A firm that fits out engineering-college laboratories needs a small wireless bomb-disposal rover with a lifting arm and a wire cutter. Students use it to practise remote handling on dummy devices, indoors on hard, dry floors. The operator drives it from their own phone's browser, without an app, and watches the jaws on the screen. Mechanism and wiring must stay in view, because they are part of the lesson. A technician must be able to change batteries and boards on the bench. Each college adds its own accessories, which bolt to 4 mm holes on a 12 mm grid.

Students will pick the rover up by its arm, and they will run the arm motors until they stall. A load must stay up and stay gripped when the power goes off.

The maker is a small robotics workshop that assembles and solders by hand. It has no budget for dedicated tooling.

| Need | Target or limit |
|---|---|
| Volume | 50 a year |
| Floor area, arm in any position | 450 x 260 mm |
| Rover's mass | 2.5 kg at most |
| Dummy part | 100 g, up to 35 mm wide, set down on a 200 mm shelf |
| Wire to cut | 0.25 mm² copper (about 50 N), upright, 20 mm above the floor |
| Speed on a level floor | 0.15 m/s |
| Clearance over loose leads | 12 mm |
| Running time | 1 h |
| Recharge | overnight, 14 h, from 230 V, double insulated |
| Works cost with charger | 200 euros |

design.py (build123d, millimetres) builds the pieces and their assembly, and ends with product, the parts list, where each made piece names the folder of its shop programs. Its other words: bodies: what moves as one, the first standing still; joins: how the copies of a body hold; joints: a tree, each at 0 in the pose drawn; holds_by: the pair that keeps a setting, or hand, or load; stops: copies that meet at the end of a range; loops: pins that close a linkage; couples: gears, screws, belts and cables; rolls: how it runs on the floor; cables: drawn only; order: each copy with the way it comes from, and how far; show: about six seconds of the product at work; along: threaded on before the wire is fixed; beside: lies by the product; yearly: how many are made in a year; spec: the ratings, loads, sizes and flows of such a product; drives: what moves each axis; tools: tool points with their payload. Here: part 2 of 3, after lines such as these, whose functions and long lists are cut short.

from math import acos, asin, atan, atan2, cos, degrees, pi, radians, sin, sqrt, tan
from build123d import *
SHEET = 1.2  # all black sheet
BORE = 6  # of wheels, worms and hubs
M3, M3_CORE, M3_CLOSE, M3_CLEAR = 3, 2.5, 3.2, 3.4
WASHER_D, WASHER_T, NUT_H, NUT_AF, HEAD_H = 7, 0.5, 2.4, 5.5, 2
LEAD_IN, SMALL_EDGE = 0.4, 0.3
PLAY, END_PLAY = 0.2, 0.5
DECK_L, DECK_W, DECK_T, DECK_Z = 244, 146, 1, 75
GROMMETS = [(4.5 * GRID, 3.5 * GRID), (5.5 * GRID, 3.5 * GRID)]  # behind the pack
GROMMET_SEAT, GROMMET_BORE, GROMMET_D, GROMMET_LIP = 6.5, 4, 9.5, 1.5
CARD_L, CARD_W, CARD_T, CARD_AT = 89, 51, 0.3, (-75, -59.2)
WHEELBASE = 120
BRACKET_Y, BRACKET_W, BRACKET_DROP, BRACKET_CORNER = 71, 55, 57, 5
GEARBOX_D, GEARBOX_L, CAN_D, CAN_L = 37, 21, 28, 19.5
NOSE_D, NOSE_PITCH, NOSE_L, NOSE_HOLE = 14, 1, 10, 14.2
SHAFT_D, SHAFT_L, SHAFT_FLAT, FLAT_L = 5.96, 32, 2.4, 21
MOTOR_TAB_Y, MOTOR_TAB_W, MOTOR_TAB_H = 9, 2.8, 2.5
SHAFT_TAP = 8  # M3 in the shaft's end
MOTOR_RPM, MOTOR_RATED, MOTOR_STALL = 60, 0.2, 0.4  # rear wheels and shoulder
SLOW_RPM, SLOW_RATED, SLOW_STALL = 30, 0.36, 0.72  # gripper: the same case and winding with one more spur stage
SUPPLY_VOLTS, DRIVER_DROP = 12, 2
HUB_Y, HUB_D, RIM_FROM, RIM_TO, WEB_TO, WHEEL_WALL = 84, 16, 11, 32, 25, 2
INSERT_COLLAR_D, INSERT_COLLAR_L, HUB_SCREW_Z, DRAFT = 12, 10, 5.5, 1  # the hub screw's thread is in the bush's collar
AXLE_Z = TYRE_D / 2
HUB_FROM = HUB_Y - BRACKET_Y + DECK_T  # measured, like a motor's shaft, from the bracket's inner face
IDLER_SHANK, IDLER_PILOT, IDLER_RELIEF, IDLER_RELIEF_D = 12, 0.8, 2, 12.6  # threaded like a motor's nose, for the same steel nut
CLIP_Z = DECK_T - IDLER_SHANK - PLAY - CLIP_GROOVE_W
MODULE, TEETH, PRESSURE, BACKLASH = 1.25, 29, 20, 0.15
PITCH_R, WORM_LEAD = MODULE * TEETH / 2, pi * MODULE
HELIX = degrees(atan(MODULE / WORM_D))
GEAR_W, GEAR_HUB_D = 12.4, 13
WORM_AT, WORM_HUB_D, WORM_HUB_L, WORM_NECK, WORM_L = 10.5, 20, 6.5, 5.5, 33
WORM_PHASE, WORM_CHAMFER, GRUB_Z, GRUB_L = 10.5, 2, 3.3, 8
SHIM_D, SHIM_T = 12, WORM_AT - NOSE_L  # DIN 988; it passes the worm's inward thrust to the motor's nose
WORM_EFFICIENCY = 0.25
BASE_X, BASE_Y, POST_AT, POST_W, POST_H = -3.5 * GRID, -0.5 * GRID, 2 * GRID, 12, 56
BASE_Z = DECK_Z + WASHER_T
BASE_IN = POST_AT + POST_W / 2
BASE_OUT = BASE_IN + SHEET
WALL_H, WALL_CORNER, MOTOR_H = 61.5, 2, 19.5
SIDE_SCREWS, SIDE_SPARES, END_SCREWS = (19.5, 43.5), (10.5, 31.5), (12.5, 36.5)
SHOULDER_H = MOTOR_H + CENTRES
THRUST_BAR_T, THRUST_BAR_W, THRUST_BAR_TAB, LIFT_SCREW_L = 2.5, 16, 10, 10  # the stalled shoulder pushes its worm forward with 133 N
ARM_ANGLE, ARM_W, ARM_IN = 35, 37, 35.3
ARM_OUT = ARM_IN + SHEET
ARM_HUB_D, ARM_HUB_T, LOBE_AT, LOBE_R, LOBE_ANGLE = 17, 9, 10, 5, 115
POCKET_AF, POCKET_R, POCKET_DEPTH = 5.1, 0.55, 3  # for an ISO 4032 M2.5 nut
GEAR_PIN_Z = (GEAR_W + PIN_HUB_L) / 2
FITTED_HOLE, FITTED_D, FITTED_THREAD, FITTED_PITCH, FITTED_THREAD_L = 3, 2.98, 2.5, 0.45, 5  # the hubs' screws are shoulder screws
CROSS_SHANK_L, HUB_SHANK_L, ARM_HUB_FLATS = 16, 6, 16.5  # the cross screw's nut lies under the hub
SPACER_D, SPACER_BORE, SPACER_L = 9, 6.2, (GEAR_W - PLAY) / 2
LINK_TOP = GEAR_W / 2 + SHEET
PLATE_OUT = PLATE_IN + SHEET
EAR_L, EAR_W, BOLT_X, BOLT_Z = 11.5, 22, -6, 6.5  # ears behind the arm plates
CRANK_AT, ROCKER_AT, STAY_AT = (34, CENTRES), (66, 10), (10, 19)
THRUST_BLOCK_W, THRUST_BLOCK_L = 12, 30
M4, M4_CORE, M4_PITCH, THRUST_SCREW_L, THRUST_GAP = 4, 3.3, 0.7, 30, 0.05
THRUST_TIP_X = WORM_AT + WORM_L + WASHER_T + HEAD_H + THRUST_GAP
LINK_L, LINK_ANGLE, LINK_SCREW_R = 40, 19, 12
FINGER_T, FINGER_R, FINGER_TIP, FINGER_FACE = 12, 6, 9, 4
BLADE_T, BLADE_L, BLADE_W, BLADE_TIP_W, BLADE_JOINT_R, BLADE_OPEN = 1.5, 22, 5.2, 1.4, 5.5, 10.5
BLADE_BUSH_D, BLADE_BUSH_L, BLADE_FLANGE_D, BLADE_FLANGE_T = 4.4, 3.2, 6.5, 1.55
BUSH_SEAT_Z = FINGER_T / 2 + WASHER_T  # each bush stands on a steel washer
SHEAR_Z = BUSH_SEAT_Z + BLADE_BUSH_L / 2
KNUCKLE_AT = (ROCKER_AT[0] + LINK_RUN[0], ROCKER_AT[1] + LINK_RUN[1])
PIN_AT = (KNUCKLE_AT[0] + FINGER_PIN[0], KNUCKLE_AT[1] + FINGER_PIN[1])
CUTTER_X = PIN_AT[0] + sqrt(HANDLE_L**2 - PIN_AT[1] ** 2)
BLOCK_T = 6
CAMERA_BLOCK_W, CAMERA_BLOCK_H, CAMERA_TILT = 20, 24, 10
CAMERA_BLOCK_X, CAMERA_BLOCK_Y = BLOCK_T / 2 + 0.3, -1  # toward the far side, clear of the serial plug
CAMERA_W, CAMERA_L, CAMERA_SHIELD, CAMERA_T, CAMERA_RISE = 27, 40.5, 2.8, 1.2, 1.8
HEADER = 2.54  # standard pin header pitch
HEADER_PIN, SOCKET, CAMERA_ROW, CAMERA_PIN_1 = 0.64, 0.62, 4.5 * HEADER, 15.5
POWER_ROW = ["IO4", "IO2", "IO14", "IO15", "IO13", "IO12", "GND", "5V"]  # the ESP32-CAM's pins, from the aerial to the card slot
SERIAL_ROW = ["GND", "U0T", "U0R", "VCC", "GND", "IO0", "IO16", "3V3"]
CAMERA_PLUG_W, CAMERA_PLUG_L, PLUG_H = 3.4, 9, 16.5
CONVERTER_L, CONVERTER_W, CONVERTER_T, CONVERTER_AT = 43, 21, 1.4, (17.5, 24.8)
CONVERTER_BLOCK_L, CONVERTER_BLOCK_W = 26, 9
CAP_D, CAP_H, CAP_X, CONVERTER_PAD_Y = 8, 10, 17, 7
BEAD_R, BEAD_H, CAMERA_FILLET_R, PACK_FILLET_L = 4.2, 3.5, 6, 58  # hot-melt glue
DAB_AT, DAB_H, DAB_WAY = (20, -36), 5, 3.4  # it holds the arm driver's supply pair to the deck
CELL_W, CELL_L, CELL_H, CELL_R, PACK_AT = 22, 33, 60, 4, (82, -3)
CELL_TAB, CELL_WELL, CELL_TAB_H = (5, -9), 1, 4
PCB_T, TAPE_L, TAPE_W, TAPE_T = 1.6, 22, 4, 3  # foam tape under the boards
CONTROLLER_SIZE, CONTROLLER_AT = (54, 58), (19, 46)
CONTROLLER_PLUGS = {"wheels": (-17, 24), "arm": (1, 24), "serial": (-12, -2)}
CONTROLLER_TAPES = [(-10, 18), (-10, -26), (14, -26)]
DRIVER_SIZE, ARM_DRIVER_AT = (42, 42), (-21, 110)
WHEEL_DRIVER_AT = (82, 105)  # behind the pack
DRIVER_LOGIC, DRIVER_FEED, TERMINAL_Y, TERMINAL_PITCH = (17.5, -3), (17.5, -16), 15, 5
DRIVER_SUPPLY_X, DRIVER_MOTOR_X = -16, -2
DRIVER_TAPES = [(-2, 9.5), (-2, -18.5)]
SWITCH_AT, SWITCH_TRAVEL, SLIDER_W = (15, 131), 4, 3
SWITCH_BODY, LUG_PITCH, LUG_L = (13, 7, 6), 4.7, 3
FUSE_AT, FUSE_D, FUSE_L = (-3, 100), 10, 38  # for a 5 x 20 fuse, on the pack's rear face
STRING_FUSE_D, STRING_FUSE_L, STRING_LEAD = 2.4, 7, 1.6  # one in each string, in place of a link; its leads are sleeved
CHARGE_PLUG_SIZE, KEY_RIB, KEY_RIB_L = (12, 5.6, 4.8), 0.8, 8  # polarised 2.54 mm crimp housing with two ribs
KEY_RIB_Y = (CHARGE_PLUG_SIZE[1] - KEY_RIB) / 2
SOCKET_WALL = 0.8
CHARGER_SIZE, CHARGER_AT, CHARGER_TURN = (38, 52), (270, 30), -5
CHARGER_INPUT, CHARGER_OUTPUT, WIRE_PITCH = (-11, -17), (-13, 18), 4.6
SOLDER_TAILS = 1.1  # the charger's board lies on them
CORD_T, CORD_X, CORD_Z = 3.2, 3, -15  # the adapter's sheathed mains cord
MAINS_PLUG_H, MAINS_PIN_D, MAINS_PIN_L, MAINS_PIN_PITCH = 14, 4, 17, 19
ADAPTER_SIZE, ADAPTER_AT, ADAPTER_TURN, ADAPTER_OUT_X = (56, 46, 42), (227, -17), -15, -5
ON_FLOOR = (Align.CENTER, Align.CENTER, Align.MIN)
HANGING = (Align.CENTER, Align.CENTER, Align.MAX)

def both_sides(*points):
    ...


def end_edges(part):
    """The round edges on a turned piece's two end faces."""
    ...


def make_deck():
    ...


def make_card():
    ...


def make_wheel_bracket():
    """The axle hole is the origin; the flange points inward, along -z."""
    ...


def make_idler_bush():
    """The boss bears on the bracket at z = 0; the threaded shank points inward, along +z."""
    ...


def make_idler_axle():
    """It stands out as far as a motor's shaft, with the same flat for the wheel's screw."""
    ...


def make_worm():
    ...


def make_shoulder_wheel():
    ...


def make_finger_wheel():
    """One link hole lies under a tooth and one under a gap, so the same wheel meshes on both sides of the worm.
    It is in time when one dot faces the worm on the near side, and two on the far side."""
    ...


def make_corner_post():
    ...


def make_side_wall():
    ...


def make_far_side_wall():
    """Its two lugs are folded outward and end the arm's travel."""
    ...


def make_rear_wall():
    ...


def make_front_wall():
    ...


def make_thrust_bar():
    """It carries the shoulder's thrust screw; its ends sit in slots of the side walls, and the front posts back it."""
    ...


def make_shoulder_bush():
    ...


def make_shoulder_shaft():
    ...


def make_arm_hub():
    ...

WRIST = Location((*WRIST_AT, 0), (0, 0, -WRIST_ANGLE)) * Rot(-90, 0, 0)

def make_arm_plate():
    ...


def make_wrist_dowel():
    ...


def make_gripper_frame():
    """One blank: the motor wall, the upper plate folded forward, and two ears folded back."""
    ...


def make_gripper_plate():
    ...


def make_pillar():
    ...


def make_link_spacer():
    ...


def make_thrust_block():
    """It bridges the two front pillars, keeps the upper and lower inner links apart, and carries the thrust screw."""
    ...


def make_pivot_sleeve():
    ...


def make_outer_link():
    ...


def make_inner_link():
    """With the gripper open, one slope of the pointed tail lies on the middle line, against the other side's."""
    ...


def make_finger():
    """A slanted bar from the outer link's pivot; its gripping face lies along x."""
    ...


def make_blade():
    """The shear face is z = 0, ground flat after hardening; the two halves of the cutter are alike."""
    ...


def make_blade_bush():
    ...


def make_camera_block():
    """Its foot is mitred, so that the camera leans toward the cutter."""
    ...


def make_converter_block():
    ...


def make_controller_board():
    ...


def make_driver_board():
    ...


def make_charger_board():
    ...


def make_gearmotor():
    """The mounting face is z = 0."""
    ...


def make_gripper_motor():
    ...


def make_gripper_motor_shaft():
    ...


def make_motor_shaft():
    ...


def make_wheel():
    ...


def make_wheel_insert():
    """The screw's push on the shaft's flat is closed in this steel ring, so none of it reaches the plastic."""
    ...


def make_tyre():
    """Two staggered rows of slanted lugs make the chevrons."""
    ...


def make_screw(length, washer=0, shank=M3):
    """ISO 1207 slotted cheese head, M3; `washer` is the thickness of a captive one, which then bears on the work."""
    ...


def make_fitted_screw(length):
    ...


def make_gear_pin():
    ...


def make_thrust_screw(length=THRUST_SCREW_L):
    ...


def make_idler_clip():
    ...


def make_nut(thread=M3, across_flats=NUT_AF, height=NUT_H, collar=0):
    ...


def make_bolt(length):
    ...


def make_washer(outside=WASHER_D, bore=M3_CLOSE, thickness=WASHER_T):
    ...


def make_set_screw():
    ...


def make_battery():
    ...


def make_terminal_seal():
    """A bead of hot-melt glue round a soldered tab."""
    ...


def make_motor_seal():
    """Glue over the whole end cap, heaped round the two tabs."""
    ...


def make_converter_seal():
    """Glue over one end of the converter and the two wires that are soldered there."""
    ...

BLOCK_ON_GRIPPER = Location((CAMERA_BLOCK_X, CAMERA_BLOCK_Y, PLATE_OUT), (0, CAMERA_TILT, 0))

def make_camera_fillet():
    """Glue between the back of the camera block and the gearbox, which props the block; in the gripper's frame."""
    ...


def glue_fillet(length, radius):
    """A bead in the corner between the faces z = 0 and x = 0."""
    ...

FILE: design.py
def make_plug_seal():
    return glue_fillet(3 * HEADER, BEAD_R)


def make_pack_fillet():
    return glue_fillet(PACK_FILLET_L, BEAD_H)


def make_block_seal():
    return glue_fillet(CAMERA_BLOCK_W - 4, BEAD_H)


def make_wire_dab():
    with BuildPart() as dab:
        Cylinder(BEAD_R, DAB_H, align=ON_FLOOR)
        fillet(dab.edges().group_by(Axis.Z)[-1], BEAD_H)
        with BuildSketch(Plane.YZ):
            SlotCenterPoint((0, 0), (0, DAB_WAY / 2), DAB_WAY)
        extrude(amount=2 * BEAD_R, both=True, mode=Mode.SUBTRACT)
    return dab.part


def make_grommet():
    with BuildPart() as grommet:
        with Locations((0, 0, -DECK_T / 2)):
            Cylinder(GROMMET_D / 2, DECK_T + 2 * GROMMET_LIP)
            fillet(end_edges(grommet), 1)
            Cylinder(GROMMET_D, DECK_T, mode=Mode.SUBTRACT)
            Cylinder(GROMMET_SEAT / 2, DECK_T)
        Hole(GROMMET_BORE / 2)
    return grommet.part


def make_foam_tape():
    with BuildPart() as tape:
        Box(TAPE_L, TAPE_W, TAPE_T, align=ON_FLOOR)
    return tape.part


def make_camera():
    """ESP32 camera module: z = 0 is the back of its board, y runs up, the lens looks along +z."""
    with BuildPart() as camera:
        with BuildSketch():
            RectangleRounded(CAMERA_W, CAMERA_L, 2, align=(Align.CENTER, Align.MIN))
        extrude(amount=CAMERA_T)
        with Locations((0, 12.5)):
            Box(18, 24, CAMERA_SHIELD, align=HANGING)  # radio module
        with Locations((-3, 29), (4, 31), (-5, 37.5), (5, 37.5)):
            Box(5, 3.5, 1.6, align=HANGING)  # memory, regulator, reset button and capacitor
        with Locations((-2, 33.3)):
            with GridLocations(2.2, 1.8, 3, 2):
                Box(1.6, 0.8, 0.6, align=HANGING)  # chip resistors
        with Locations((0, 25)):
            with GridLocations(HEADER / 2, 0, 10, 1):
                Box(0.8, 1.2, 0.8, align=HANGING)  # the radio's solder joints
        for side in (1, -1):
            with Locations((side * CAMERA_ROW, CAMERA_PIN_1 + 3.5 * HEADER)):
                Box(HEADER, 8 * HEADER, HEADER, align=HANGING)
                with GridLocations(0, HEADER, 1, 8):
                    Box(HEADER_PIN, HEADER_PIN, 8.5, align=HANGING)
        with Locations((0, 32, CAMERA_T)):
            Box(14.5, 15, 1.8, align=ON_FLOOR)  # card slot
            Box(8.5, 8.5, 4, align=ON_FLOOR)
            Cylinder(3.6, 7.5, align=ON_FLOOR)  # lens
    return camera.part


def make_camera_serial_plug():
    with BuildPart() as plug:
        Box(CAMERA_PLUG_W, 2 * HEADER, CAMERA_PLUG_L, align=HANGING)
        with GridLocations(0, HEADER, 1, 2):
            Box(SOCKET, SOCKET, 6.5, align=HANGING, mode=Mode.SUBTRACT)
    return plug.part


def make_camera_power_plug():
    """Ground, 5 V and a blanked way, which must overhang the end of the row: turned round or shifted, the plug doesn't go on."""
    with BuildPart() as plug:
        Box(CAMERA_PLUG_W, 3 * HEADER, CAMERA_PLUG_L, align=HANGING)
        with Locations(both_sides((-CAMERA_PLUG_W / 2, 1.25 * HEADER))):
            Box(0.8, 0.8, 6, align=(Align.MAX, Align.CENTER, Align.MAX))  # guide ribs
        with Locations((0, -HEADER), (0, 0)):
            Box(SOCKET, SOCKET, 6.5, align=HANGING, mode=Mode.SUBTRACT)
    return plug.part


def make_board_plug(ways):
    """A keyed pin header with the lead's housing on it."""
    with BuildPart() as plug:
        Box(ways * HEADER, HEADER, PLUG_H, align=ON_FLOOR)
        with Locations((0, HEADER / 2, HEADER)):
            Box(1, 1.2, 8, align=ON_FLOOR)
        with Locations((0, 0, PLUG_H)):
            with GridLocations(HEADER, 0, ways, 1):
                Box(1.8, 1.8, 1, align=HANGING, mode=Mode.SUBTRACT)
    return plug.part


def make_converter():
    with BuildPart() as converter:
        Box(CONVERTER_L, CONVERTER_W, CONVERTER_T, align=ON_FLOOR)
        with Locations((-15, 8), (15, -8)):
            Hole(M3 / 2)
        with BuildSketch(Plane.XY.offset(CONVERTER_T)):
            with Locations((-4, 3.5)):
                RectangleRounded(12, 12, 2)  # choke
        extrude(amount=7)
        chamfer(converter.edges().group_by(Axis.Z)[-1], 0.5)
        with Locations((-4, 9.6, CONVERTER_T)):
            Box(5, 1, 1.5, align=ON_FLOOR)  # its solder tab
        with Locations((9, 8.6, CONVERTER_T)):
            Box(4.3, 2.6, 2, align=ON_FLOOR)  # diode
        with Locations((-11.7, 7.5, CONVERTER_T), (14, 7.5, CONVERTER_T)):
            Box(1.2, 2, 0.9, align=ON_FLOOR)  # chip capacitors
        with Locations((6.5, -3, CONVERTER_T)):
            Box(8.5, 9, 4.4, align=ON_FLOOR)  # LM2596
            with Locations((0, 7)):
                with GridLocations(1.7, 0, 5, 1):
                    Box(0.8, 5, 2.4, align=ON_FLOOR)
    return converter.part


def make_converter_capacitor():
    with BuildPart() as capacitor:
        Cylinder(CAP_D / 2, CAP_H, align=ON_FLOOR)
        fillet(capacitor.edges().group_by(Axis.Z)[-1], 0.6)
        with Locations((0, 0, 2)):
            Torus(CAP_D / 2 + 0.2, 0.6, mode=Mode.SUBTRACT)  # crimp of the can
    return capacitor.part


def make_converter_trimmer():
    with BuildPart() as trimmer:
        Box(9.5, 4.8, 10, align=ON_FLOOR)
        with Locations((-3.3, -1, 10)):
            Cylinder(1.1, 1.5, align=ON_FLOOR)
    return trimmer.part


def make_switch():
    with BuildPart() as switch:
        Box(*SWITCH_BODY, align=ON_FLOOR)
        with Locations((0, 0, SWITCH_BODY[2])):
            Box(20, SWITCH_BODY[1], 0.5, align=ON_FLOOR)
            Box(SLIDER_W + SWITCH_TRAVEL, SLIDER_W + 0.1, 3, mode=Mode.SUBTRACT)
        with Locations((0, SWITCH_BODY[1] / 2, SWITCH_BODY[2] / 2)):
            with GridLocations(LUG_PITCH, 0, 3, 1):
                Box(1.5, LUG_L, 0.5, align=(Align.CENTER, Align.MIN, Align.CENTER))
    return switch.part


def make_switch_slider():
    with BuildPart() as slider:
        with Locations((0, 0, SWITCH_BODY[2] - 1.5)):
            Box(SLIDER_W, SLIDER_W, 6, align=ON_FLOOR)
    return slider.part


def make_fuse_holder():
    with BuildPart() as holder:
        Box(FUSE_L, FUSE_D, FUSE_D, align=ON_FLOOR)
        fillet(holder.edges().filter_by(Axis.X), 3)
    return holder.part


def make_string_fuse():
    """Its leads lie on the tips of two neighbouring blocks' tabs, at z = 0."""
    with BuildPart() as fuse:
        Box(CELL_W - 2 * CELL_TAB[0] + 0.5, STRING_LEAD, STRING_LEAD, align=ON_FLOOR)
        with Locations((0, 0, STRING_LEAD / 2)):
            Cylinder(STRING_FUSE_D / 2, STRING_FUSE_L, rotation=(0, 90, 0))
    return fuse.part


def make_charge_plug():
    length, _, height = CHARGE_PLUG_SIZE
    with BuildPart() as plug:
        Box(*CHARGE_PLUG_SIZE, align=ON_FLOOR)
        chamfer(plug.faces().sort_by(Axis.X)[-1].edges().sort_by(Axis.Z)[0], LEAD_IN)
        with Locations([((length - KEY_RIB_L) / 2, side * KEY_RIB_Y, height) for side in (1, -1)]):
            Box(KEY_RIB_L, KEY_RIB, KEY_RIB, align=ON_FLOOR)  # keying ribs
        with Locations([(length / 2, side * HEADER / 2, height / 2) for side in (1, -1)]):
            Box(KEY_RIB_L, HEADER_PIN + PLAY, HEADER_PIN + PLAY, align=(Align.MAX, Align.CENTER, Align.CENTER), mode=Mode.SUBTRACT)  # contacts
    return plug.part


CHARGE_PIN_Z = SOCKET_WALL + (CHARGE_PLUG_SIZE[2] + PLAY) / 2


def make_charge_socket():
    """Two pins in a shroud, on the end of the charger's lead. Its mouth is lower than the plug's ribs, which pass only in the two keyways."""
    length, width, height = CHARGE_PLUG_SIZE
    with BuildPart() as socket:
        Box(length, width + PLAY + 2 * SOCKET_WALL, height + KEY_RIB + PLAY + 2 * SOCKET_WALL, align=ON_FLOOR)
        with BuildSketch(Plane.YZ.offset(length / 2)):
            with Locations((0, CHARGE_PIN_Z)):
                Rectangle(width + PLAY, height + PLAY)
            with Locations([(side * KEY_RIB_Y, CHARGE_PIN_Z + (height + KEY_RIB) / 2) for side in (1, -1)]):
                Rectangle(KEY_RIB + PLAY, KEY_RIB + PLAY)
        extrude(amount=-KEY_RIB_L, mode=Mode.SUBTRACT)
        with Locations([(length / 2 - KEY_RIB_L, side * HEADER / 2, CHARGE_PIN_Z) for side in (1, -1)]):
            Box(KEY_RIB_L - 2, HEADER_PIN, HEADER_PIN, align=(Align.MIN, Align.CENTER, Align.CENTER))
    return socket.part


def make_adapter():
    """A closed case; the mains cord and the 15 V lead are moulded into opposite sides."""
    with BuildPart() as adapter:
        Box(*ADAPTER_SIZE)
        fillet(adapter.edges(), 3)
    return adapter.part


def make_mains_plug():
    with BuildPart() as plug:
        with BuildSketch():
            Polygon((0, -13), (21, -10), (23, -6), (36, -5), (36, 5), (23, 6), (21, 10), (0, 13), align=None)
        extrude(amount=MAINS_PLUG_H)
        fillet(plug.edges().filter_by(Plane.XY), 2)
        with BuildSketch(Plane.YZ):
            with Locations((0, MAINS_PLUG_H / 2)):
                RectangleRounded(30, MAINS_PLUG_H, 2)  # face flange
        extrude(amount=3)
        with Locations((17, 0, 0), (17, 0, MAINS_PLUG_H)):
            Box(6, 12, 2, mode=Mode.SUBTRACT)  # finger grips
        with Locations([(x, 0, z) for x in (27, 32) for z in (0, MAINS_PLUG_H)]):
            Box(2.5, 5, 6, mode=Mode.SUBTRACT)  # windows of the bend guard
    return plug.part


def make_mains_pin():
    with BuildPart() as pin:
        Cylinder(MAINS_PIN_D / 2, MAINS_PIN_L, align=HANGING)
        fillet(pin.edges().group_by(Axis.Z)[0], 1.2)
    return pin.part


# ---- Where things stand
def frame(origin, x_dir, z_dir):
    return Location(Plane(origin, x_dir, z_dir))


def point(place, *xyz):
    return [round(v, 3) for v in (place * Pos(*xyz)).position]


def way(place, *xyz):
    return [round(v, 5) for v in (place * Pos(*xyz)).position - place.position]


def meshed(motor, wheel):
    """The motor's place, turned until the worm's groove takes the wheel's tooth."""
    centre = (motor.inverse() * wheel).position
    seen = (wheel.inverse() * motor * Pos(0, 0, centre.Z)).position
    sense = Vector(way(wheel, -seen.Y, seen.X, 0)).normalized().dot(Vector(way(motor, 0, 0, 1)))
    tooth = centre.Z - sense * atan2(seen.Y, seen.X) * PITCH_R
    return motor * Rot(0, 0, degrees(atan2(centre.Y, centre.X)) - 360 * (tooth - WORM_AT - WORM_PHASE) / WORM_LEAD)


OVER = Rot(180, 0, 0)
ALONG_X = Rot(0, 90, 0)
CORNERS = [(x, side) for x in (WHEELBASE / 2, -WHEELBASE / 2) for side in (-1, 1)]  # rear near, rear far, front near, front far
AXLES = [frame((x, side * (BRACKET_Y - DECK_T), AXLE_Z), (-side, 0, 0), (0, side, 0)) for x, side in CORNERS]
SPINDLES = [axle * Rot(0, 0, -90) for axle in AXLES]
WHEELS = [spindle * Pos(0, 0, HUB_FROM) for spindle in SPINDLES]
TYRES = [wheel * Pos(0, 0, (RIM_FROM + RIM_TO) / 2) for wheel in WHEELS]

BASE = Pos(BASE_X, BASE_Y, BASE_Z)
POSTS = [BASE * Pos(x, y, 0) for x, y in both_sides((POST_AT, -POST_AT), (-POST_AT, -POST_AT))]
NEAR_WALL, REAR_WALL, FAR_WALL, FRONT_WALL = [BASE * Rot(0, 0, turn) * frame((0, -BASE_IN, 0), (1, 0, 0), (0, -1, 0)) for turn in (0, 90, 180, 270)]
ARM = frame(point(BASE, 0, 0, SHOULDER_H), (-cos(radians(ARM_ANGLE)), 0, sin(radians(ARM_ANGLE))), (0, 1, 0))
SHOULDER = ARM * Rot(0, 0, LOBE_ANGLE - 90)
ARM_HUBS = [SHOULDER * OVER * Pos(0, 0, ARM_OUT), SHOULDER * Pos(0, 0, ARM_OUT)]
LIFT_MOTOR = frame(point(BASE, BASE_OUT, 0, MOTOR_H), (0, 0, 1), (-1, 0, 0))

GRIP = ARM * WRIST
GRIP_MOTOR = GRIP * ALONG_X
CRANKS = [GRIP * Pos(CRANK_AT[0], side * CRANK_AT[1], 0) * Rot(0, 0, side * LINK_ANGLE) for side in (1, -1)]
ROCKERS = [GRIP * Pos(ROCKER_AT[0], side * ROCKER_AT[1], 0) * Rot(0, 0, side * LINK_ANGLE) for side in (1, -1)]
FINGERS = [GRIP * Pos(*KNUCKLE_AT, 0), GRIP * OVER * Pos(*KNUCKLE_AT, 0)]
PILLARS = [GRIP * Pos(x, y, 0) for x, y in both_sides(CRANK_AT, ROCKER_AT, STAY_AT)]
LINK_ENDS = [link * Pos(LINK_L, 0, 0) for link in CRANKS + ROCKERS]
LINK_BOLTS = LINK_ENDS + [crank * Pos(LINK_SCREW_R, 0, 0) for crank in CRANKS]
BLADE_PINS = [GRIP * Pos(x, y, BUSH_SEAT_Z) for x, y in both_sides(PIN_AT)]
CUTTER = GRIP * Pos(CUTTER_X, 0, SHEAR_Z)
WORMS = [meshed(LIFT_MOTOR, SHOULDER), meshed(GRIP_MOTOR, CRANKS[0])]

CAMERA_BLOCK = GRIP * BLOCK_ON_GRIPPER
CAMERA = CAMERA_BLOCK * frame((BLOCK_T / 2 + CAMERA_SHIELD, -CAMERA_BLOCK_Y, CAMERA_RISE), (0, 1, 0), (1, 0, 0))
PIN_5V, PIN_GND = [CAMERA * Pos(-CAMERA_ROW, CAMERA_PIN_1 + POWER_ROW.index(pin) * HEADER, -HEADER) for pin in ("5V", "GND")]
PIN_U0T, PIN_U0R = [CAMERA * Pos(CAMERA_ROW, CAMERA_PIN_1 + SERIAL_ROW.index(pin) * HEADER, -HEADER) for pin in ("U0T", "U0R")]
CONVERTER = ARM * frame((*CONVERTER_AT, -ARM_OUT - BLOCK_T), (-1, 0, 0), (0, 0, -1))
CELLS = [Pos(PACK_AT[0] + k * CELL_W, PACK_AT[1] + row * CELL_L / 2, DECK_Z) for row in (-1, 1) for k in (-1, 0, 1)]
CONTROLLER = Pos(*CONTROLLER_AT, DECK_Z + TAPE_T)
ARM_DRIVER = frame((PACK_AT[0] - 1.5 * CELL_W - TAPE_T, *ARM_DRIVER_AT), (0, -1, 0), (-1, 0, 0))
WHEEL_DRIVER = frame((WHEEL_DRIVER_AT[0], PACK_AT[1] + CELL_L + TAPE_T, WHEEL_DRIVER_AT[1]), (-1, 0, 0), (0, 1, 0))
SWITCH, FUSE = [frame((PACK_AT[0] + 1.5 * CELL_W, *at), (0, 1, 0), (1, 0, 0)) for at in (SWITCH_AT, FUSE_AT)]
CHARGE_PLUG = Location((126, -82, 68), (0, 0, -15))
CHARGER = Location((*CHARGER_AT, SOLDER_TAILS), (0, 0, CHARGER_TURN))
ADAPTER = Location((*ADAPTER_AT, ADAPTER_SIZE[2] / 2), (0, 0, ADAPTER_TURN))
MAINS_PLUG = Location((211, 46, 0), (0, 0, -5))
CHARGE_SOCKET = Location((197, 5, 0), (0, 0, -100))  # ends the charger's lead
BOARD_TAPES = [(CONTROLLER, CONTROLLER_TAPES), (ARM_DRIVER, DRIVER_TAPES), (WHEEL_DRIVER, DRIVER_TAPES)]
LOGIC_PLUGS = [CONTROLLER * Pos(*CONTROLLER_PLUGS[name], PCB_T) for name in ("wheels", "arm")] + [board * Pos(*DRIVER_LOGIC, PCB_T) * Rot(0, 0, 90) for board in (WHEEL_DRIVER, ARM_DRIVER)]
TWIN_PLUGS = [CONTROLLER * Pos(*CONTROLLER_PLUGS["serial"], PCB_T)] + [board * Pos(*DRIVER_FEED, PCB_T) * Rot(0, 0, 90) for board in (WHEEL_DRIVER, ARM_DRIVER)]

if __name__ == "__main__":
    bracket, wheel, tyre, motor, motor_shaft = make_wheel_bracket(), make_wheel(), make_tyre(), make_gearmotor(), make_motor_shaft()
    idler_bush, idler_axle, idler_clip = make_idler_bush(), make_idler_axle(), make_idler_clip()
    post, bush, worm, arm_hub, arm_plate = make_corner_post(), make_shoulder_bush(), make_worm(), make_arm_hub(), make_arm_plate()
    finger_wheel, pillar, spacer, sleeve, dowel = make_finger_wheel(), make_pillar(), make_link_spacer(), make_pivot_sleeve(), make_wrist_dowel()
    outer_link, inner_link, finger, blade, blade_bush = make_outer_link(), make_inner_link(), make_finger(), make_blade(), make_blade_bush()
    screw = {length: make_screw(length) for length in (8, 10, 25)}
    pillar_screw, link_screw, worm_screw, shim = make_screw(8, WASHER_T), make_screw(20, WASHER_T), make_bolt(16), make_washer(SHIM_D, BORE, SHIM_T)
    cross_screw, hub_screw, mains_pin = make_fitted_screw(CROSS_SHANK_L), make_fitted_screw(HUB_SHANK_L), make_mains_pin()
    cross_nut, hub_nut = [make_nut(FITTED_THREAD, 5, 2, collar) for collar in (0.75, 0)]
    nut, lock_nut, nose_nut, bolt, washer, grub = make_nut(), make_nut(collar=1.6), make_nut(NOSE_D, 21, 7), make_bolt(25), make_washer(), make_set_screw()
    insert, grommet, motor_seal, converter_seal = make_wheel_insert(), make_grommet(), make_motor_seal(), make_converter_seal()
    battery, seal, tape, driver, capacitor = make_battery(), make_terminal_seal(), make_foam_tape(), make_driver_board(), make_converter_capacitor()
    logic_plug, twin_plug = make_board_plug(6), make_board_plug(2)
    string_fuse, thrust_nut = make_string_fuse(), make_nut(M4, 7, 2.2)
    wrist_bolts = [GRIP * frame((BOLT_X, side * (ARM_IN - SHEET), z), (1, 0, 0), (0, -side, 0)) for side in (1, -1) for z in (BOLT_Z, -BOLT_Z)]
    assembly = Compound(children=[
        Pos(0, 0, DECK_Z - DECK_T) * make_deck(),  # Deck-1
        *[Pos(x, y, DECK_Z) * grommet for x, y in GROMMETS],  # Grommet
        Pos(*CARD_AT, DECK_Z) * make_card(),  # Card-1
        *[axle * bracket for axle in AXLES],  # Wheel bracket
        *[place * motor for place in (*AXLES[:2], LIFT_MOTOR)],  # Gearmotor
        *[place * motor_shaft for place in (*SPINDLES[:2], WORMS[0])],  # Motor shaft
        GRIP_MOTOR * make_gripper_motor(),  # Gripper motor-1
        WORMS[1] * make_gripper_motor_shaft(),  # Gripper motor shaft-1
        *[axle * Pos(0, 0, DECK_T) * nose_nut for axle in AXLES[:2]],  # Nose nut
        *[place * Pos(0, 0, SHEET) * nose_nut for place in (LIFT_MOTOR, GRIP_MOTOR)],  # Nose nut
        *[axle * OVER * nose_nut for axle in AXLES[2:]],  # Nose nut
        *[axle * Pos(0, 0, DECK_T) * OVER * idler_bush for axle in AXLES[2:]],  # Idler bush
        *[spindle * idler_axle for spindle in SPINDLES[2:]],  # Idler axle
        *[spindle * Pos(0, 0, CLIP_Z) * idler_clip for spindle in SPINDLES[2:]],  # Idler clip
        *[place * wheel for place in WHEELS],  # Wheel
        *[place * tyre for place in TYRES],  # Tyre
        *[place * insert for place in WHEELS],  # Wheel insert
        *[place * Pos(SHAFT_FLAT + 8, 0, HUB_SCREW_Z) * ALONG_X * screw[8] for place in WHEELS],  # Wheel screw
        *[place * post for place in POSTS],  # Corner post
        *[place * Pos(0, 0, -WASHER_T) * washer for place in POSTS],  # Post washer
        *[place * Pos(0, 0, -2 * WASHER_T - DECK_T) * washer for place in POSTS],  # Deck washer
        *[place * Pos(0, 0, -2 * WASHER_T - DECK_T) * OVER * screw[8] for place in POSTS],  # Deck screw
        NEAR_WALL * make_side_wall(),  # Side wall-1
        FAR_WALL * make_far_side_wall(),  # Far side wall-1
        REAR_WALL * make_rear_wall(),  # Rear wall-1
        FRONT_WALL * make_front_wall(),  # Front wall-1
        *[wall * Pos(x, h, SHEET) * screw[10] for wall in (NEAR_WALL, FAR_WALL) for h in SIDE_SCREWS for x in (-POST_AT, POST_AT)],  # Side screw
        *[wall * Pos(x, h, SHEET) * screw[10] for wall in (REAR_WALL, FRONT_WALL) for h in END_SCREWS for x in (-POST_AT, POST_AT)],  # End screw
        *[wall * Pos(0, SHOULDER_H, SHEET) * OVER * bush for wall in (NEAR_WALL, FAR_WALL)],  # Shoulder bush
        *[place * Pos(0, 0, NOSE_L) * shim for place in WORMS],  # Worm shim
        *[place * Pos(0, 0, WORM_AT) * worm for place in WORMS],  # Worm
        *[place * Pos(SHAFT_FLAT + GRUB_L, 0, WORM_AT + GRUB_Z) * ALONG_X * grub for place in WORMS],  # Worm set screw
        *[place * Pos(0, 0, WORM_AT + WORM_L) * washer for place in WORMS],  # Worm washer
        *[place * Pos(0, 0, WORM_AT + WORM_L + WASHER_T) * worm_screw for place in WORMS],  # Worm screw
        SHOULDER * make_shoulder_shaft(),  # Shoulder shaft-1
        SHOULDER * make_shoulder_wheel(),  # Shoulder wheel-1
        SHOULDER * Pos(0, 0, GEAR_PIN_Z) * ALONG_X * make_gear_pin(),  # Gear pin-1
        *[ARM * Pos(0, 0, z) * arm_plate for z in (-ARM_OUT, ARM_IN)],  # Arm plate
        *[hub * arm_hub for hub in ARM_HUBS],  # Arm hub
        *[hub * Pos(ARM_HUB_FLATS / 2, 0, ARM_HUB_T / 2) * ALONG_X * cross_screw for hub in ARM_HUBS],  # Cross screw
        *[hub * Pos(-ARM_HUB_FLATS / 2, 0, ARM_HUB_T / 2) * ALONG_X * OVER * cross_nut for hub in ARM_HUBS],  # Cross nut
        *[hub * Pos(0, y, -SHEET) * OVER * hub_screw for hub in ARM_HUBS for y in (LOBE_AT, -LOBE_AT)],  # Hub screw
        *[hub * Pos(0, y, ARM_HUB_T - POCKET_DEPTH) * hub_nut for hub in ARM_HUBS for y in (LOBE_AT, -LOBE_AT)],  # Hub nut
        GRIP * make_gripper_frame(),  # Gripper frame-1
        GRIP * Pos(0, 0, -PLATE_OUT) * make_gripper_plate(),  # Gripper plate-1
        *[place * bolt for place in wrist_bolts],  # Wrist bolt
        *[place * OVER * dowel for place in wrist_bolts],  # Wrist dowel
        *[place * Pos(0, 0, -2 * SHEET) * OVER * nut for place in wrist_bolts],  # Wrist nut
        *[place * pillar for place in PILLARS],  # Pillar
        *[place * turn * Pos(0, 0, PLATE_OUT) * pillar_screw for turn in (Location(), OVER) for place in PILLARS],  # Pillar screw
        *[crank * Rot(0, 0, turn) * finger_wheel for crank, turn in zip(CRANKS, (0, 180))],  # Finger wheel
        *[crank * Pos(0, 0, z) * outer_link for crank in CRANKS for z in (GEAR_W / 2, -LINK_TOP)],  # Outer link
        *[rocker * Pos(0, 0, z) * inner_link for rocker in ROCKERS for z in (GEAR_W / 2, -LINK_TOP)],  # Inner link
        *[rocker * Pos(0, 0, z) * spacer for rocker in ROCKERS for z in (LINK_TOP + PLAY, -LINK_TOP - PLAY - SPACER_L)],  # Link spacer
        GRIP * Pos(ROCKER_AT[0], 0, 0) * make_thrust_block(),  # Thrust block-1
        GRIP_MOTOR * Pos(0, 0, THRUST_TIP_X + THRUST_SCREW_L) * make_thrust_screw(),  # Thrust screw-1
        GRIP_MOTOR * Pos(0, 0, ROCKER_AT[0] + THRUST_BLOCK_W / 2) * thrust_nut,  # Thrust lock nut-1
        FRONT_WALL * Pos(0, MOTOR_H, -POST_W) * thrust_nut,  # Thrust lock nut-2
        FRONT_WALL * Pos(0, MOTOR_H, -POST_W - THRUST_BAR_T) * make_thrust_bar(),  # Thrust bar-1
        LIFT_MOTOR * Pos(0, 0, THRUST_TIP_X + LIFT_SCREW_L) * make_thrust_screw(LIFT_SCREW_L),  # Shoulder thrust screw-1
        *[place * sleeve for place in LINK_ENDS],  # Pivot sleeve
        *[place * Pos(0, 0, LINK_TOP) * link_screw for place in LINK_BOLTS],  # Link screw
        *[place * OVER * Pos(0, 0, LINK_TOP) * lock_nut for place in LINK_BOLTS],  # Link nut
        *[place * finger for place in FINGERS],  # Finger

        *[place * OVER * washer for place in BLADE_PINS],  # Bush washer
        BLADE_PINS[0] * blade_bush,  # Blade bush-1
        BLADE_PINS[1] * Pos(0, 0, BLADE_BUSH_L) * OVER * blade_bush,  # Blade bush-2
        *[place * Pos(0, 0, BLADE_BUSH_L) * screw[25] for place in BLADE_PINS],  # Handle screw
        *[place * OVER * Pos(0, 0, FINGER_T + WASHER_T) * washer for place in BLADE_PINS],  # Handle washer
        *[place * OVER * Pos(0, 0, FINGER_T + 2 * WASHER_T) * lock_nut for place in BLADE_PINS],  # Handle nut
        *[CUTTER * turn * Rot(0, 0, -BLADE_OPEN) * blade for turn in (Location(), OVER)],  # Blade
        CUTTER * Pos(0, 0, BLADE_T) * screw[8],  # Cutter screw-1
        CUTTER * OVER * Pos(0, 0, BLADE_T) * washer,  # Cutter wave washer-1
        CUTTER * OVER * Pos(0, 0, BLADE_T + WASHER_T) * lock_nut,  # Cutter nut-1
        CAMERA_BLOCK * make_camera_block(),  # Camera block-1
        GRIP * make_camera_fillet(),  # Camera fillet-1
        CAMERA * make_camera(),  # Camera module-1
        CAMERA_BLOCK * Pos(BLOCK_T / 2, -CAMERA_BLOCK_Y, CAMERA_BLOCK_H) * Rot(0, 0, 180) * make_block_seal(),  # Block seal-1
        PIN_5V * make_camera_power_plug(),  # Camera power plug-1
        PIN_5V * Pos(CAMERA_PLUG_W / 2, -HEADER / 2, HEADER) * OVER * make_plug_seal(),  # Plug seal-1
        PIN_U0T * Pos(0, HEADER / 2, 0) * make_camera_serial_plug(),  # Camera serial plug-1
        ARM * Pos(CONVERTER_AT[0] + 8, (ARM_W - CONVERTER_BLOCK_W) / 2, -ARM_OUT - BLOCK_T) * make_converter_block(),  # Converter block-1
        CONVERTER * make_converter(),  # Converter-1
        *[CONVERTER * Pos(x, 0, CONVERTER_T) * capacitor for x in (-CAP_X, CAP_X)],  # Converter capacitor
        CONVERTER * Pos(-5, -7.5, CONVERTER_T) * make_converter_trimmer(),  # Converter trimmer-1
        *[CONVERTER * Rot(0, 0, turn) * converter_seal for turn in (0, 180)],  # Converter seal
        *[cell * battery for cell in CELLS],  # Battery
        CELLS[1] * Pos(0, -CELL_L / 2, 0) * Rot(0, 0, -90) * make_pack_fillet(),  # Pack fillet-1
        Pos(*DAB_AT, DECK_Z) * make_wire_dab(),  # Wire dab-1
        *[CELLS[k] * Pos(side * CELL_TAB[0], CELL_TAB[1], CELL_H - CELL_WELL) * seal for k in range(6) for side in (-1, 1)],  # Terminal seal
        *[CELLS[k] * Pos(CELL_W / 2, CELL_TAB[1], CELL_H - CELL_WELL + CELL_TAB_H) * string_fuse for k in (1, 4)],  # String fuse
        *[place * Pos(0, 0, -GEARBOX_L - CAN_L) * OVER * motor_seal for place in (LIFT_MOTOR, GRIP_MOTOR)],  # Motor seal
        SWITCH * make_switch(),  # Switch-1
        SWITCH * Pos(SWITCH_TRAVEL / 2, 0, 0) * make_switch_slider(),  # Switch slider-1
        FUSE * make_fuse_holder(),  # Fuse holder-1
        CONTROLLER * make_controller_board(),  # Controller board-1
        *[board * driver for board in (ARM_DRIVER, WHEEL_DRIVER)],  # Driver board
        *[board * Pos(x, y, -TAPE_T) * tape for board, places in BOARD_TAPES for x, y in places],  # Foam tape
        *[place * logic_plug for place in LOGIC_PLUGS],  # Logic plug
        *[place * twin_plug for place in TWIN_PLUGS],  # Twin plug
        CHARGE_PLUG * make_charge_plug(),  # Charge plug-1
        CHARGER * make_charger_board(),  # Charger board-1
        CHARGE_SOCKET * make_charge_socket(),  # Charge socket-1
        ADAPTER * make_adapter(),  # Adapter-1
        MAINS_PLUG * make_mains_plug(),  # Mains plug-1
        *[MAINS_PLUG * Pos(0, side * MAINS_PIN_PITCH / 2, MAINS_PLUG_H / 2) * ALONG_X * mains_pin for side in (1, -1)],  # Mains pin
    ])


# ---- Wiring
def terminal(body, place, at, outward):
    return body, point(place, *at), way(place, *outward)


def leads(d, colours, starts, route, ends, apart=(0, 0, 1)):
    """Wires side by side along one route, each from its own terminal to its own. A route's point lies on the chassis unless it names a body."""
    wires = []
    for k, (colour, start, end) in enumerate(zip(colours, starts, ends)):
        shift = Vector(apart).normalized() * (k - (len(colours) - 1) / 2) * d
        stops = [start[:2], *[(p[3] if len(p) > 3 else "chassis", list(Vector(p[:3]) + shift)) for p in route], end[:2]]
        between = [[body, at, list(((Vector(after) - Vector(at)).normalized() + (Vector(at) - Vector(before)).normalized()).normalized())]
                   for (_, before), (body, at), (_, after) in zip(stops, stops[1:], stops[2:])]
        wires.append({"d": d, "finish": f"{colour} plastic", "through": [list(start), *between, [end[0], end[1], [-v for v in end[2]]]]})
    return wires


def lead(d, colour, start, route, end):
    return leads(d, [colour], [start], route, [end])


def tab(cell, side, outward=(0, 0, 1)):
    return terminal("chassis", CELLS[cell], (side * CELL_TAB[0], CELL_TAB[1], CELL_H - CELL_WELL + CELL_TAB_H), outward)


def motor_tabs(body, motor):
    return [terminal(body, motor, (0, y, -GEARBOX_L - CAN_L - MOTOR_TAB_H), (0, 0, -1)) for y in (MOTOR_TAB_Y, -MOTOR_TAB_Y)]


def screw_terminals(board, first, ways):
    return [terminal("chassis", board, (first + k * TERMINAL_PITCH, TERMINAL_Y + 4, PCB_T + 3), (0, 1, 0)) for k in ways]


def plug_pins(plug, ways):
    return [terminal("chassis", plug, ((k - (ways - 1) / 2) * HEADER, 0, PLUG_H - 1), (0, 0, 1)) for k in range(ways)]


def camera_pins(*pins):
    return [terminal("arm", pin, (0, 0, -CAMERA_PLUG_L), (0, 0, -1)) for pin in pins]


def converter_pads(side):
    return [terminal("arm", CONVERTER, (side * CONVERTER_L / 2, y, CONVERTER_T), (side, 0, 0.1)) for y in (-CONVERTER_PAD_Y, CONVERTER_PAD_Y)]


def adapter_lead(side, x, z):
    return terminal("chassis", ADAPTER, (x, side * ADAPTER_SIZE[1] / 2, z), (0, side, 0))


def charger_pads(at, ways):
    return [terminal("chassis", CHARGER, (at[0] + ((ways - 1) / 2 - k) * WIRE_PITCH, at[1], PCB_T), (0, 0, 1)) for k in range(ways)]


def switch_lug(k, outward):
    return terminal("chassis", SWITCH, (k * LUG_PITCH, SWITCH_BODY[1] / 2 + LUG_L, SWITCH_BODY[2] / 2), outward)


UP, DOWN = (0, 0, 1), (0, 0, -1)
RED_BLACK = ["red", "black"]
FUSE_IN, FUSE_OUT = [terminal("chassis", FUSE, (side * FUSE_L / 2, 0, FUSE_D / 2), (side, 0, 0)) for side in (-1, 1)]
COMMON, SWITCHED = 0, -1

# Rails
#   12 V: six 4 V 1 Ah blocks, two strings of three, each with a 3 A fuse of its own; a short lead to the main 3 A fuse, then the switch, which cuts every drive; 1.1 A running, 2.1 A with all four motors stalled
#   5 V, 0.5 A: step-down converter, fed from the arm driver's J4 (blue, white), to the camera's 5V (red) and GND (black)
#   5 V: a regulator on the controller (30 mA), which takes 12 V through the ribbon, and one on each driver (0.1 A)
#   15 V AC: the adapter's two leads to charger J1
#   13.7 V, limited to 0.2 A and fused at 0.3 A: charger J2, through the charge socket (red, brown) and the charge plug (red, black) to the fused side of the switch
# Loads: four motors of 22 ohms, each on an L293D channel of its own (0.6 A); 0.3 A at rated torque, 0.45 A stalled behind the chip; the controller brakes a motor for 0.1 s before it reverses it
#   near and far rear wheel motors (their tyres slip at 0.3 A): wheel driver J2, red and black, down through the deck; inputs by the ribbon
#   shoulder and gripper motors: arm driver J2, red and black; inputs by the grey, white and blue loop
#   camera, the only sensor: U0T (orange) to the controller's RX, J3.1, and U0R (yellow) from its divided TX, J3.2
CABLES = [
    *[wire for cell in (0, 3) for wire in lead(1.2, "silver", tab(cell, 1, (1, 0, 0.4)), [], tab(cell + 1, -1, (-1, 0, 0.4)))],  # tinned wire in a clear sleeve
    *lead(1.4, "red", tab(2, 1, (0, 1, 0.5)), [], tab(5, 1, (0, -1, 0.5))),
    *lead(1.4, "white", tab(0, -1, (0, 1, 0.5)), [], tab(3, -1, (0, -1, 0.5))),
    *lead(1.8, "red", tab(2, 1, (1, 0, 0.6)), [(118, -29, 133), (119, -30, 118), (120, -28, 104)], FUSE_IN),
    *lead(1.8, "red", FUSE_OUT, [(120, 27, 107), (119, 31, 124), (117, 30, 138), (117, 23, 143)], switch_lug(COMMON, (1, 1, 0))),
    *leads(1.6, ["green", "yellow"], screw_terminals(ARM_DRIVER, DRIVER_SUPPLY_X, (0, 1)),
           [(37, -13, 139), (27, -26, 133), (10, -33, 108), (-3, -36, 85), (4, -36, 78), *[(DAB_AT[0] + x, DAB_AT[1], DECK_Z + DAB_WAY / 2) for x in (-6, 6)], (50, -42, 80), (66, -44, 96), (69, -42, 134), (73, -26, 144), (78, -6, 144)],
           [switch_lug(SWITCHED, (-0.5, 1, -1)), tab(3, -1, (1, 0, 0.7))], (-1, -0.3, 1)),
    *lead(1.8, "red", switch_lug(SWITCHED, (0, 1, -0.3)),
          [(110, 15, 146), (98, 18, 148), (81, 13, 152), (73, -2, 153), (78, -16, 151), (90, -20, 149), (115, -14, 146), (132, -16, 143), (134, -26, 141), (124, -34, 142),
           (106, -32, 145), (87, -28, 147), (74, -23, 149), (67, -10, 152), (75, 9, 156), (90, 25, 152), (97, 35, 140)], screw_terminals(WHEEL_DRIVER, DRIVER_SUPPLY_X, [0])[0]),
    *lead(1.6, "black", tab(3, -1), [(60, 12, 148), (84, 31, 143)], screw_terminals(WHEEL_DRIVER, DRIVER_SUPPLY_X, [1])[0]),
    *leads(1.3, RED_BLACK, screw_terminals(WHEEL_DRIVER, DRIVER_MOTOR_X, (0, 1)),
           [(81, 45, 134), (79, 54, 120), (73, 51, 94), (66, 42, 79), (66, 42, 70), (65, 30, 58), (60, 2, 46)], motor_tabs("chassis", AXLES[0])[::-1], (1, 0, 0)),
    *leads(1.3, RED_BLACK, screw_terminals(WHEEL_DRIVER, DRIVER_MOTOR_X, (2, 3)),
           [(68, 45, 134), (59, 54, 120), (54, 48, 96), (54, 42, 80), (54, 42, 69), (54, 26, 58), (57, 8, 50), (60, 10, 38)], motor_tabs("chassis", AXLES[1]), (1, 0, 0)),
    *leads(1.7, RED_BLACK, screw_terminals(ARM_DRIVER, DRIVER_MOTOR_X, (0, 1)),
           [(47, -20, 143), (55, -12, 155), (46, 0, 167), (25, 14, 168), (6, 10, 160), (-17, 6, 151), (-39, 4, 157, "arm"), (-61, -1, 174, "arm"), (-71, -5, 191, "arm")], motor_tabs("arm", GRIP_MOTOR), (0, -1, 0.3)),
    *leads(1.7, RED_BLACK, screw_terminals(ARM_DRIVER, DRIVER_MOTOR_X, (2, 3)),
           [(49, -31, 143), (60, -22, 150), (56, -2, 160), (28, 10, 162), (8, 18, 146), (8, 19, 128), (28, 13, 116), (39, 3, 108)], motor_tabs("chassis", LIFT_MOTOR), (0, -1, 0.3)),
    *leads(1.2, ["brown", "red", "orange", "yellow", "green", "blue"], plug_pins(LOGIC_PLUGS[0], 6),
           [(1, 68, 114), (4, 61, 129), (13, 52, 133), (24, 40, 114), (33, 33, 100), (39, 40, 112), (44, 52, 126), (55, 63, 124), (63, 62, 110)], plug_pins(LOGIC_PLUGS[2], 6), (1, 0.4, 0)),
    *leads(1.3, ["grey", "white", "blue", "black"], plug_pins(LOGIC_PLUGS[3], 6)[2:],
           [(21, -45, 106), (33, -55, 100), (52, -55, 98), (71, -51, 110), (81, -47, 138), (83, -30, 155), (76, 2, 161), (51, 35, 154), (30, 58, 128), (22, 68, 110)], plug_pins(LOGIC_PLUGS[1], 6)[2:], (0.5, 0, 1)),
    *leads(1.2, ["blue", "white"], plug_pins(TWIN_PLUGS[2], 2), [(17, -41, 89), (6, -43, 83), (-2, -46, 93), (2, -49, 112), (1, -51, 127), (-6, -50, 136, "arm")], converter_pads(1)),
    *leads(1.3, RED_BLACK, converter_pads(-1), [(-76, -48, 170, "arm"), (-91, -48, 181, "arm"), (-104, -37, 190, "arm"), (-119, -16, 195, "arm"), (-136, 1, 199, "arm")], camera_pins(PIN_5V, PIN_GND)),
    *leads(1.2, ["orange", "yellow"], camera_pins(PIN_U0T, PIN_U0R),
           [(-113, -14, 195, "arm"), (-86, -3, 204, "arm"), (-46, 16, 195), (-34, 30, 197), (-28, 35, 178), (-20, 39, 150), (-10, 42, 128)], plug_pins(TWIN_PLUGS[0], 2), (0.3, 0, 1)),
    *lead(1.3, "red", switch_lug(COMMON, (0, 1, 0)), [(118, 8, 152), (110, -16, 152), (94, -36, 143), (78, -42, 139), (76, -50, 129), (92, -64, 106), (110, -77, 79)], terminal("chassis", CHARGE_PLUG, (-6, -1.3, 2.4), (-1, 0, 0))),
    *lead(1.3, "black", tab(0, -1, (0.5, -1, 0.5)), [(68, -47, 137), (90, -52, 128), (104, -66, 105), (112, -75, 80)], terminal("chassis", CHARGE_PLUG, (-6, 1.3, 2.4), (-1, 0, 0))),
    *lead(CORD_T, "black", terminal("chassis", MAINS_PLUG, (36, 0, 7), (1, 0, 0.3)),  # both cores in one sheath
          [(262, 56, 14), (294, 40, 10), (314, 10, 3), (303, -5, 3), (289, -12, 4), (289, -24, 6), (305, -23, 7), (324, -6, 7), (346, 39, 3), (338, 78, 3), (303, 78, 7), (269, 82, 7), (240, 68, 7), (220, 76, 7),
            (236, 92, 7), (269, 104, 3), (300, 91, 3), (279, 74, 3), (235, 80, 3), (195, 88, 3), (179, 75, 3), (184, 40, 3), (183, 4, 3), (182, -36, 3), (197, -62, 3), (211, -66, 4),
            point(ADAPTER, CORD_X, -40, CORD_Z)], adapter_lead(-1, CORD_X, CORD_Z)),
    *leads(1.5, ["black", "black"], [adapter_lead(1, ADAPTER_OUT_X, z) for z in (1, -1)], [(238, 18, 23), (251, 19, 17)], charger_pads(CHARGER_INPUT, 2), (0, 0, -1)),
    *leads(1.2, ["red", "brown"], charger_pads(CHARGER_OUTPUT, 2), [(255, 52, 19), (235, 63, 23), (215, 70, 17), (196, 62, 11), (191, 42, 13), (199, 24, 6)],
           [terminal("chassis", CHARGE_SOCKET, (-6, side * HEADER / 2, CHARGE_PIN_Z), (-1, 0, 0)) for side in (1, -1)], (1, -1, 0)),
]


# ---- The product
def copies(name, *numbers):
    return [f"{name}-{n}" for n in numbers]


def upto(name, last, first=1):
    return copies(name, *range(first, last + 1))


def made(name, material, finish, **more):
    return {name: {"folder": name.lower().replace(" ", "_"), "material": material, "finish": finish, **more}}


def thread(male, d, start, end, pitch=0.5):
    return {"male": male, "d": d, "pitch": pitch, "from": list(start), "to": list(end)}


def slotted(length, *names, washer=0):
    sold_as = f"slotted cheese head screw ISO 1207 M3x{length}" + " with captive washer" * bool(washer)
    return {name: {"bought": sold_as, "material": "steel", "finish": "zinc steel", "threads": [thread(True, M3, (0, 0, 0), (0, 0, washer - length))]} for name in names}


def unit(name, sold_as, finish, grams, **more):
    return {name: {"bought": sold_as, "finish": finish, "grams": grams, **more}}


def hinge(name, on, moves, place, axis=(0, 0, 1), **more):
    return {"name": name, "type": "hinge", "on": on, "moves": moves, "at": point(place, 0, 0, 0), "axis": way(place, *axis), **more}


def put(names, source=(0, 0, 1), travel=30, place=Location()):
    return {"put": [names] if isinstance(names, str) else names, "from": way(place, *source), "travel": travel}


def first(name):
    return {"put": [name]}


WHEEL_NAMES = ["near rear wheel", "far rear wheel", "near front wheel", "far front wheel"]
SIDE_WALLS = ["Side wall-1", "Far side wall-1"]
WHEEL_SHAFTS = [["Motor shaft-1"], ["Motor shaft-2"], ["Idler axle-1", "Idler clip-1"], ["Idler axle-2", "Idler clip-2"]]
WHEEL_MOTORS = [[f"Gearmotor-{n}", f"Motor shaft-{n}"] for n in (1, 2)]
ARM_MOTORS = [["Gearmotor-3", "Motor shaft-3"], ["Gripper motor-1", "Gripper motor shaft-1"]]
GEARMOTOR, SLOW_GEARMOTOR = [f"geared DC motor 12 V {rpm} rpm 0.3 A, 37 mm, centre shaft" for rpm in (MOTOR_RPM, SLOW_RPM)]
ADAPTER_UNIT = "closed adapter 230 V to 15 V AC 0.5 A, class II double insulated, with moulded mains cord and two-pin plug"
WHEEL_UNIT = "robot wheel 70 x 20 with tyre and steel hub bush, 6 mm bore"
SWITCH_UNIT = "slide switch 12 V 3 A"
CONVERTER_UNIT = "LM2596 step-down converter module 12 V to 5 V 2 A"
BLACK, STEEL, ACETAL, BRASS, TURNING_STEEL = "black paint", "steel DC01", "acetal (POM)", "brass C360", "free-cutting steel 11SMnPb30"
ARM_TORQUE = TEETH * WORM_EFFICIENCY
# What the driver chip leaves; the speeds are without load
DRIVE_STALL, DRIVE_SPEED, SLOW_DRIVE_STALL, SLOW_DRIVE_SPEED = [full * (1 - DRIVER_DROP / SUPPLY_VOLTS) for full in (MOTOR_STALL, 6 * MOTOR_RPM, SLOW_STALL, 6 * SLOW_RPM)]
NOSE_THREAD, SHAFT_THREAD = thread(True, NOSE_D, (0, 0, 0), (0, 0, NOSE_L), NOSE_PITCH), thread(False, M3, (0, 0, SHAFT_L), (0, 0, SHAFT_L - SHAFT_TAP))


def jaw(n):
    """The bodies of the near (1) or far (2) half of the gripper."""
    side, pair = ("near", "far")[n - 1], (2 * n - 1, 2 * n)
    return {
        f"{side} crank": [f"Finger wheel-{n}", *copies("Outer link", *pair), f"Pivot sleeve-{n}", *copies("Link screw", n, n + 4), *copies("Link nut", n, n + 4)],
        f"{side} rocker": [*copies("Inner link", *pair), f"Pivot sleeve-{n + 2}", f"Link screw-{n + 2}", f"Link nut-{n + 2}"],
        f"{side} finger": [f"{name}-{n}" for name in ("Finger", "Bush washer", "Blade bush", "Handle screw", "Handle washer", "Handle nut")],
    }


def wheel_motor_steps(n):
    axle = AXLES[n - 1]
    return [{"put": WHEEL_MOTORS[n - 1], "path": [way(axle, 0, 0, -SHAFT_L - 2), [0, 0, -45]]}, put(f"Nose nut-{n}", UP, 40, axle)]


def idler_steps(n):
    spindle = SPINDLES[n + 1]
    return [put(f"Idler bush-{n}", UP, 20, spindle), put(f"Nose nut-{n + 4}", DOWN, 20, spindle), put(f"Idler axle-{n}", UP, 35, spindle), put(f"Idler clip-{n}", (-1, 0, 0), 20, spindle)]


def wheel_steps(n):
    place = WHEELS[n - 1]
    return [put([f"Wheel-{n}", f"Tyre-{n}", f"Wheel insert-{n}"], UP, 25, place), put(f"Wheel screw-{n}", (1, 0, 0), 40, place)]


def worm_steps(n):
    place = WORMS[n - 1]
    return [put(ARM_MOTORS[n - 1], DOWN, 50, place), put(f"Nose nut-{n + 2}", UP, 85, place),
            *[put(f"{name}-{n}", UP, 75, place) for name in ("Worm shim", "Worm", "Worm washer", "Worm screw")], put(f"Worm set screw-{n}", (1, 0, 0), 40, place)]


def crank_steps(n):
    upper, lower = copies("Outer link", 2 * n - 1, 2 * n)
    return [{"group": f"crank {n}", "steps": [first(f"Finger wheel-{n}"), put(upper, UP, 15, GRIP), put(lower, DOWN, 15, GRIP), put(f"Link screw-{n + 4}", UP, 25, GRIP), put(f"Link nut-{n + 4}", DOWN, 15, GRIP)]},
            {**put(f"@crank {n}", DOWN, 35, GRIP), "lead": 2 * pi * PITCH_R / tan(radians(HELIX)), "at": point(CRANKS[n - 1], 0, 0, 0)}]  # up its pillar, along the slant of its teeth


def finger_steps(n):
    return [{"group": f"finger {n}", "steps": [first(f"Finger-{n}"), put(copies("Pivot sleeve", n, n + 2), UP, 15, GRIP)]}, put(f"@finger {n}", (1, 0, 0), 45, GRIP)]


def arm_plate_steps(n):
    hub, pair = ARM_HUBS[n - 1], (2 * n - 1, 2 * n)
    return [{"group": f"arm side {n}", "steps": [first(f"Arm hub-{n}"), put(copies("Hub nut", *pair), UP, 10, hub), put(f"Arm plate-{n}", DOWN, 10, hub), put(copies("Hub screw", *pair), DOWN, 15, hub)]},
            put(f"@arm side {n}", UP, 30, hub), put(f"Cross screw-{n}", (1, 0, 0), 25, hub), put(f"Cross nut-{n}", (-1, 0, 0), 15, hub)]


def board_steps(name, place, tapes, plugs):
    group = name.lower()
    return [{"group": group, "steps": [first(name), put(plugs, UP, 10, place), put(tapes, DOWN, 10, place)]}]


product = {
    "name": "Wi-Fi bomb-disposal rover with lifting arm and wire cutter",
    "yearly": 50,
    "pieces": {
        **made("Deck", STEEL, "#cfd4d6 paint"), **made("Wheel bracket", STEEL, "#cfd4d6 paint"), **made("Card", "card", "white plastic"),
        **made("Idler bush", ACETAL, "black plastic", threads=[thread(True, NOSE_D, (0, 0, IDLER_PILOT + IDLER_RELIEF), (0, 0, IDLER_SHANK), NOSE_PITCH)]), **made("Idler axle", TURNING_STEEL, "zinc steel"),
        **made("Corner post", ACETAL, "black plastic"), **made("Side wall", STEEL, BLACK), **made("Far side wall", STEEL, BLACK), **made("Rear wall", STEEL, BLACK), **made("Front wall", STEEL, BLACK),
        **made("Thrust bar", STEEL, "blackened steel", threads=[thread(False, M4, (0, 0, THRUST_BAR_T), (0, 0, 0), M4_PITCH)]),
        **made("Shoulder bush", ACETAL, "#e3c21a plastic"), **made("Worm", "PA6", "#e3c21a plastic"), **made("Shoulder wheel", ACETAL, "#e3c21a plastic"),
        **made("Shoulder shaft", TURNING_STEEL, "zinc steel"), **made("Arm hub", ACETAL, "#e3c21a plastic"), **made("Arm plate", STEEL, BLACK),
        **made("Gripper frame", STEEL, BLACK), **made("Gripper plate", STEEL, BLACK), **made("Pillar", TURNING_STEEL, "zinc steel"), **made("Wrist dowel", BRASS, "brass"),
        **made("Finger wheel", ACETAL, "#e2691e plastic"), **made("Outer link", STEEL, "blackened steel"), **made("Inner link", STEEL, "blackened steel"),
        **made("Link spacer", ACETAL, "black plastic"), **made("Pivot sleeve", BRASS, "brass"), **made("Finger", ACETAL, "white plastic"),
        **made("Thrust block", ACETAL, "black plastic", threads=[thread(False, M4, (THRUST_BLOCK_W / 2, 0, 0), (-THRUST_BLOCK_W / 2, 0, 0), M4_PITCH)]),
        **made("Blade", "tool steel O1", "blackened steel"), **made("Blade bush", BRASS, "brass"),
        **made("Camera block", "PVC", "white plastic"), **made("Converter block", "PVC", "white plastic"),
        **made("Controller board", "FR4", "#c9962f plastic"), **made("Driver board", "FR4", "#1c5a3c plastic"), **made("Charger board", "FR4", "#c9962f plastic"),
        **unit("Gearmotor", GEARMOTOR, "#b4b9bd paint", 95, threads=[NOSE_THREAD]), **unit("Motor shaft", GEARMOTOR, "steel", 7, material="steel", threads=[SHAFT_THREAD]),
        **unit("Gripper motor", SLOW_GEARMOTOR, "#b4b9bd paint", 98, threads=[NOSE_THREAD]), **unit("Gripper motor shaft", SLOW_GEARMOTOR, "steel", 7, material="steel", threads=[SHAFT_THREAD]),
        **unit("Wheel", WHEEL_UNIT, "white plastic", 15, material="PP"), **unit("Tyre", WHEEL_UNIT, "black rubber", 13, material="rubber NR"),
        **unit("Wheel insert", WHEEL_UNIT, "zinc steel", 11, material="steel", threads=[thread(False, M3, (BORE / 2, 0, HUB_SCREW_Z), (INSERT_COLLAR_D / 2, 0, HUB_SCREW_Z))]),
        **slotted(8, "Wheel screw", "Deck screw", "Cutter screw"), **slotted(10, "Side screw", "End screw"), **slotted(25, "Handle screw"),
        **slotted(8, "Pillar screw", washer=WASHER_T), **slotted(20, "Link screw", washer=WASHER_T),
        **{name: {"bought": f"slotted shoulder screw, hardened, ground shank 3 x {length}, thread M2.5", "material": "steel", "finish": "steel",
                  "threads": [thread(True, FITTED_THREAD, (0, 0, -length), (0, 0, -length - FITTED_THREAD_L), FITTED_PITCH)]} for name, length in (("Cross screw", CROSS_SHANK_L), ("Hub screw", HUB_SHANK_L))},
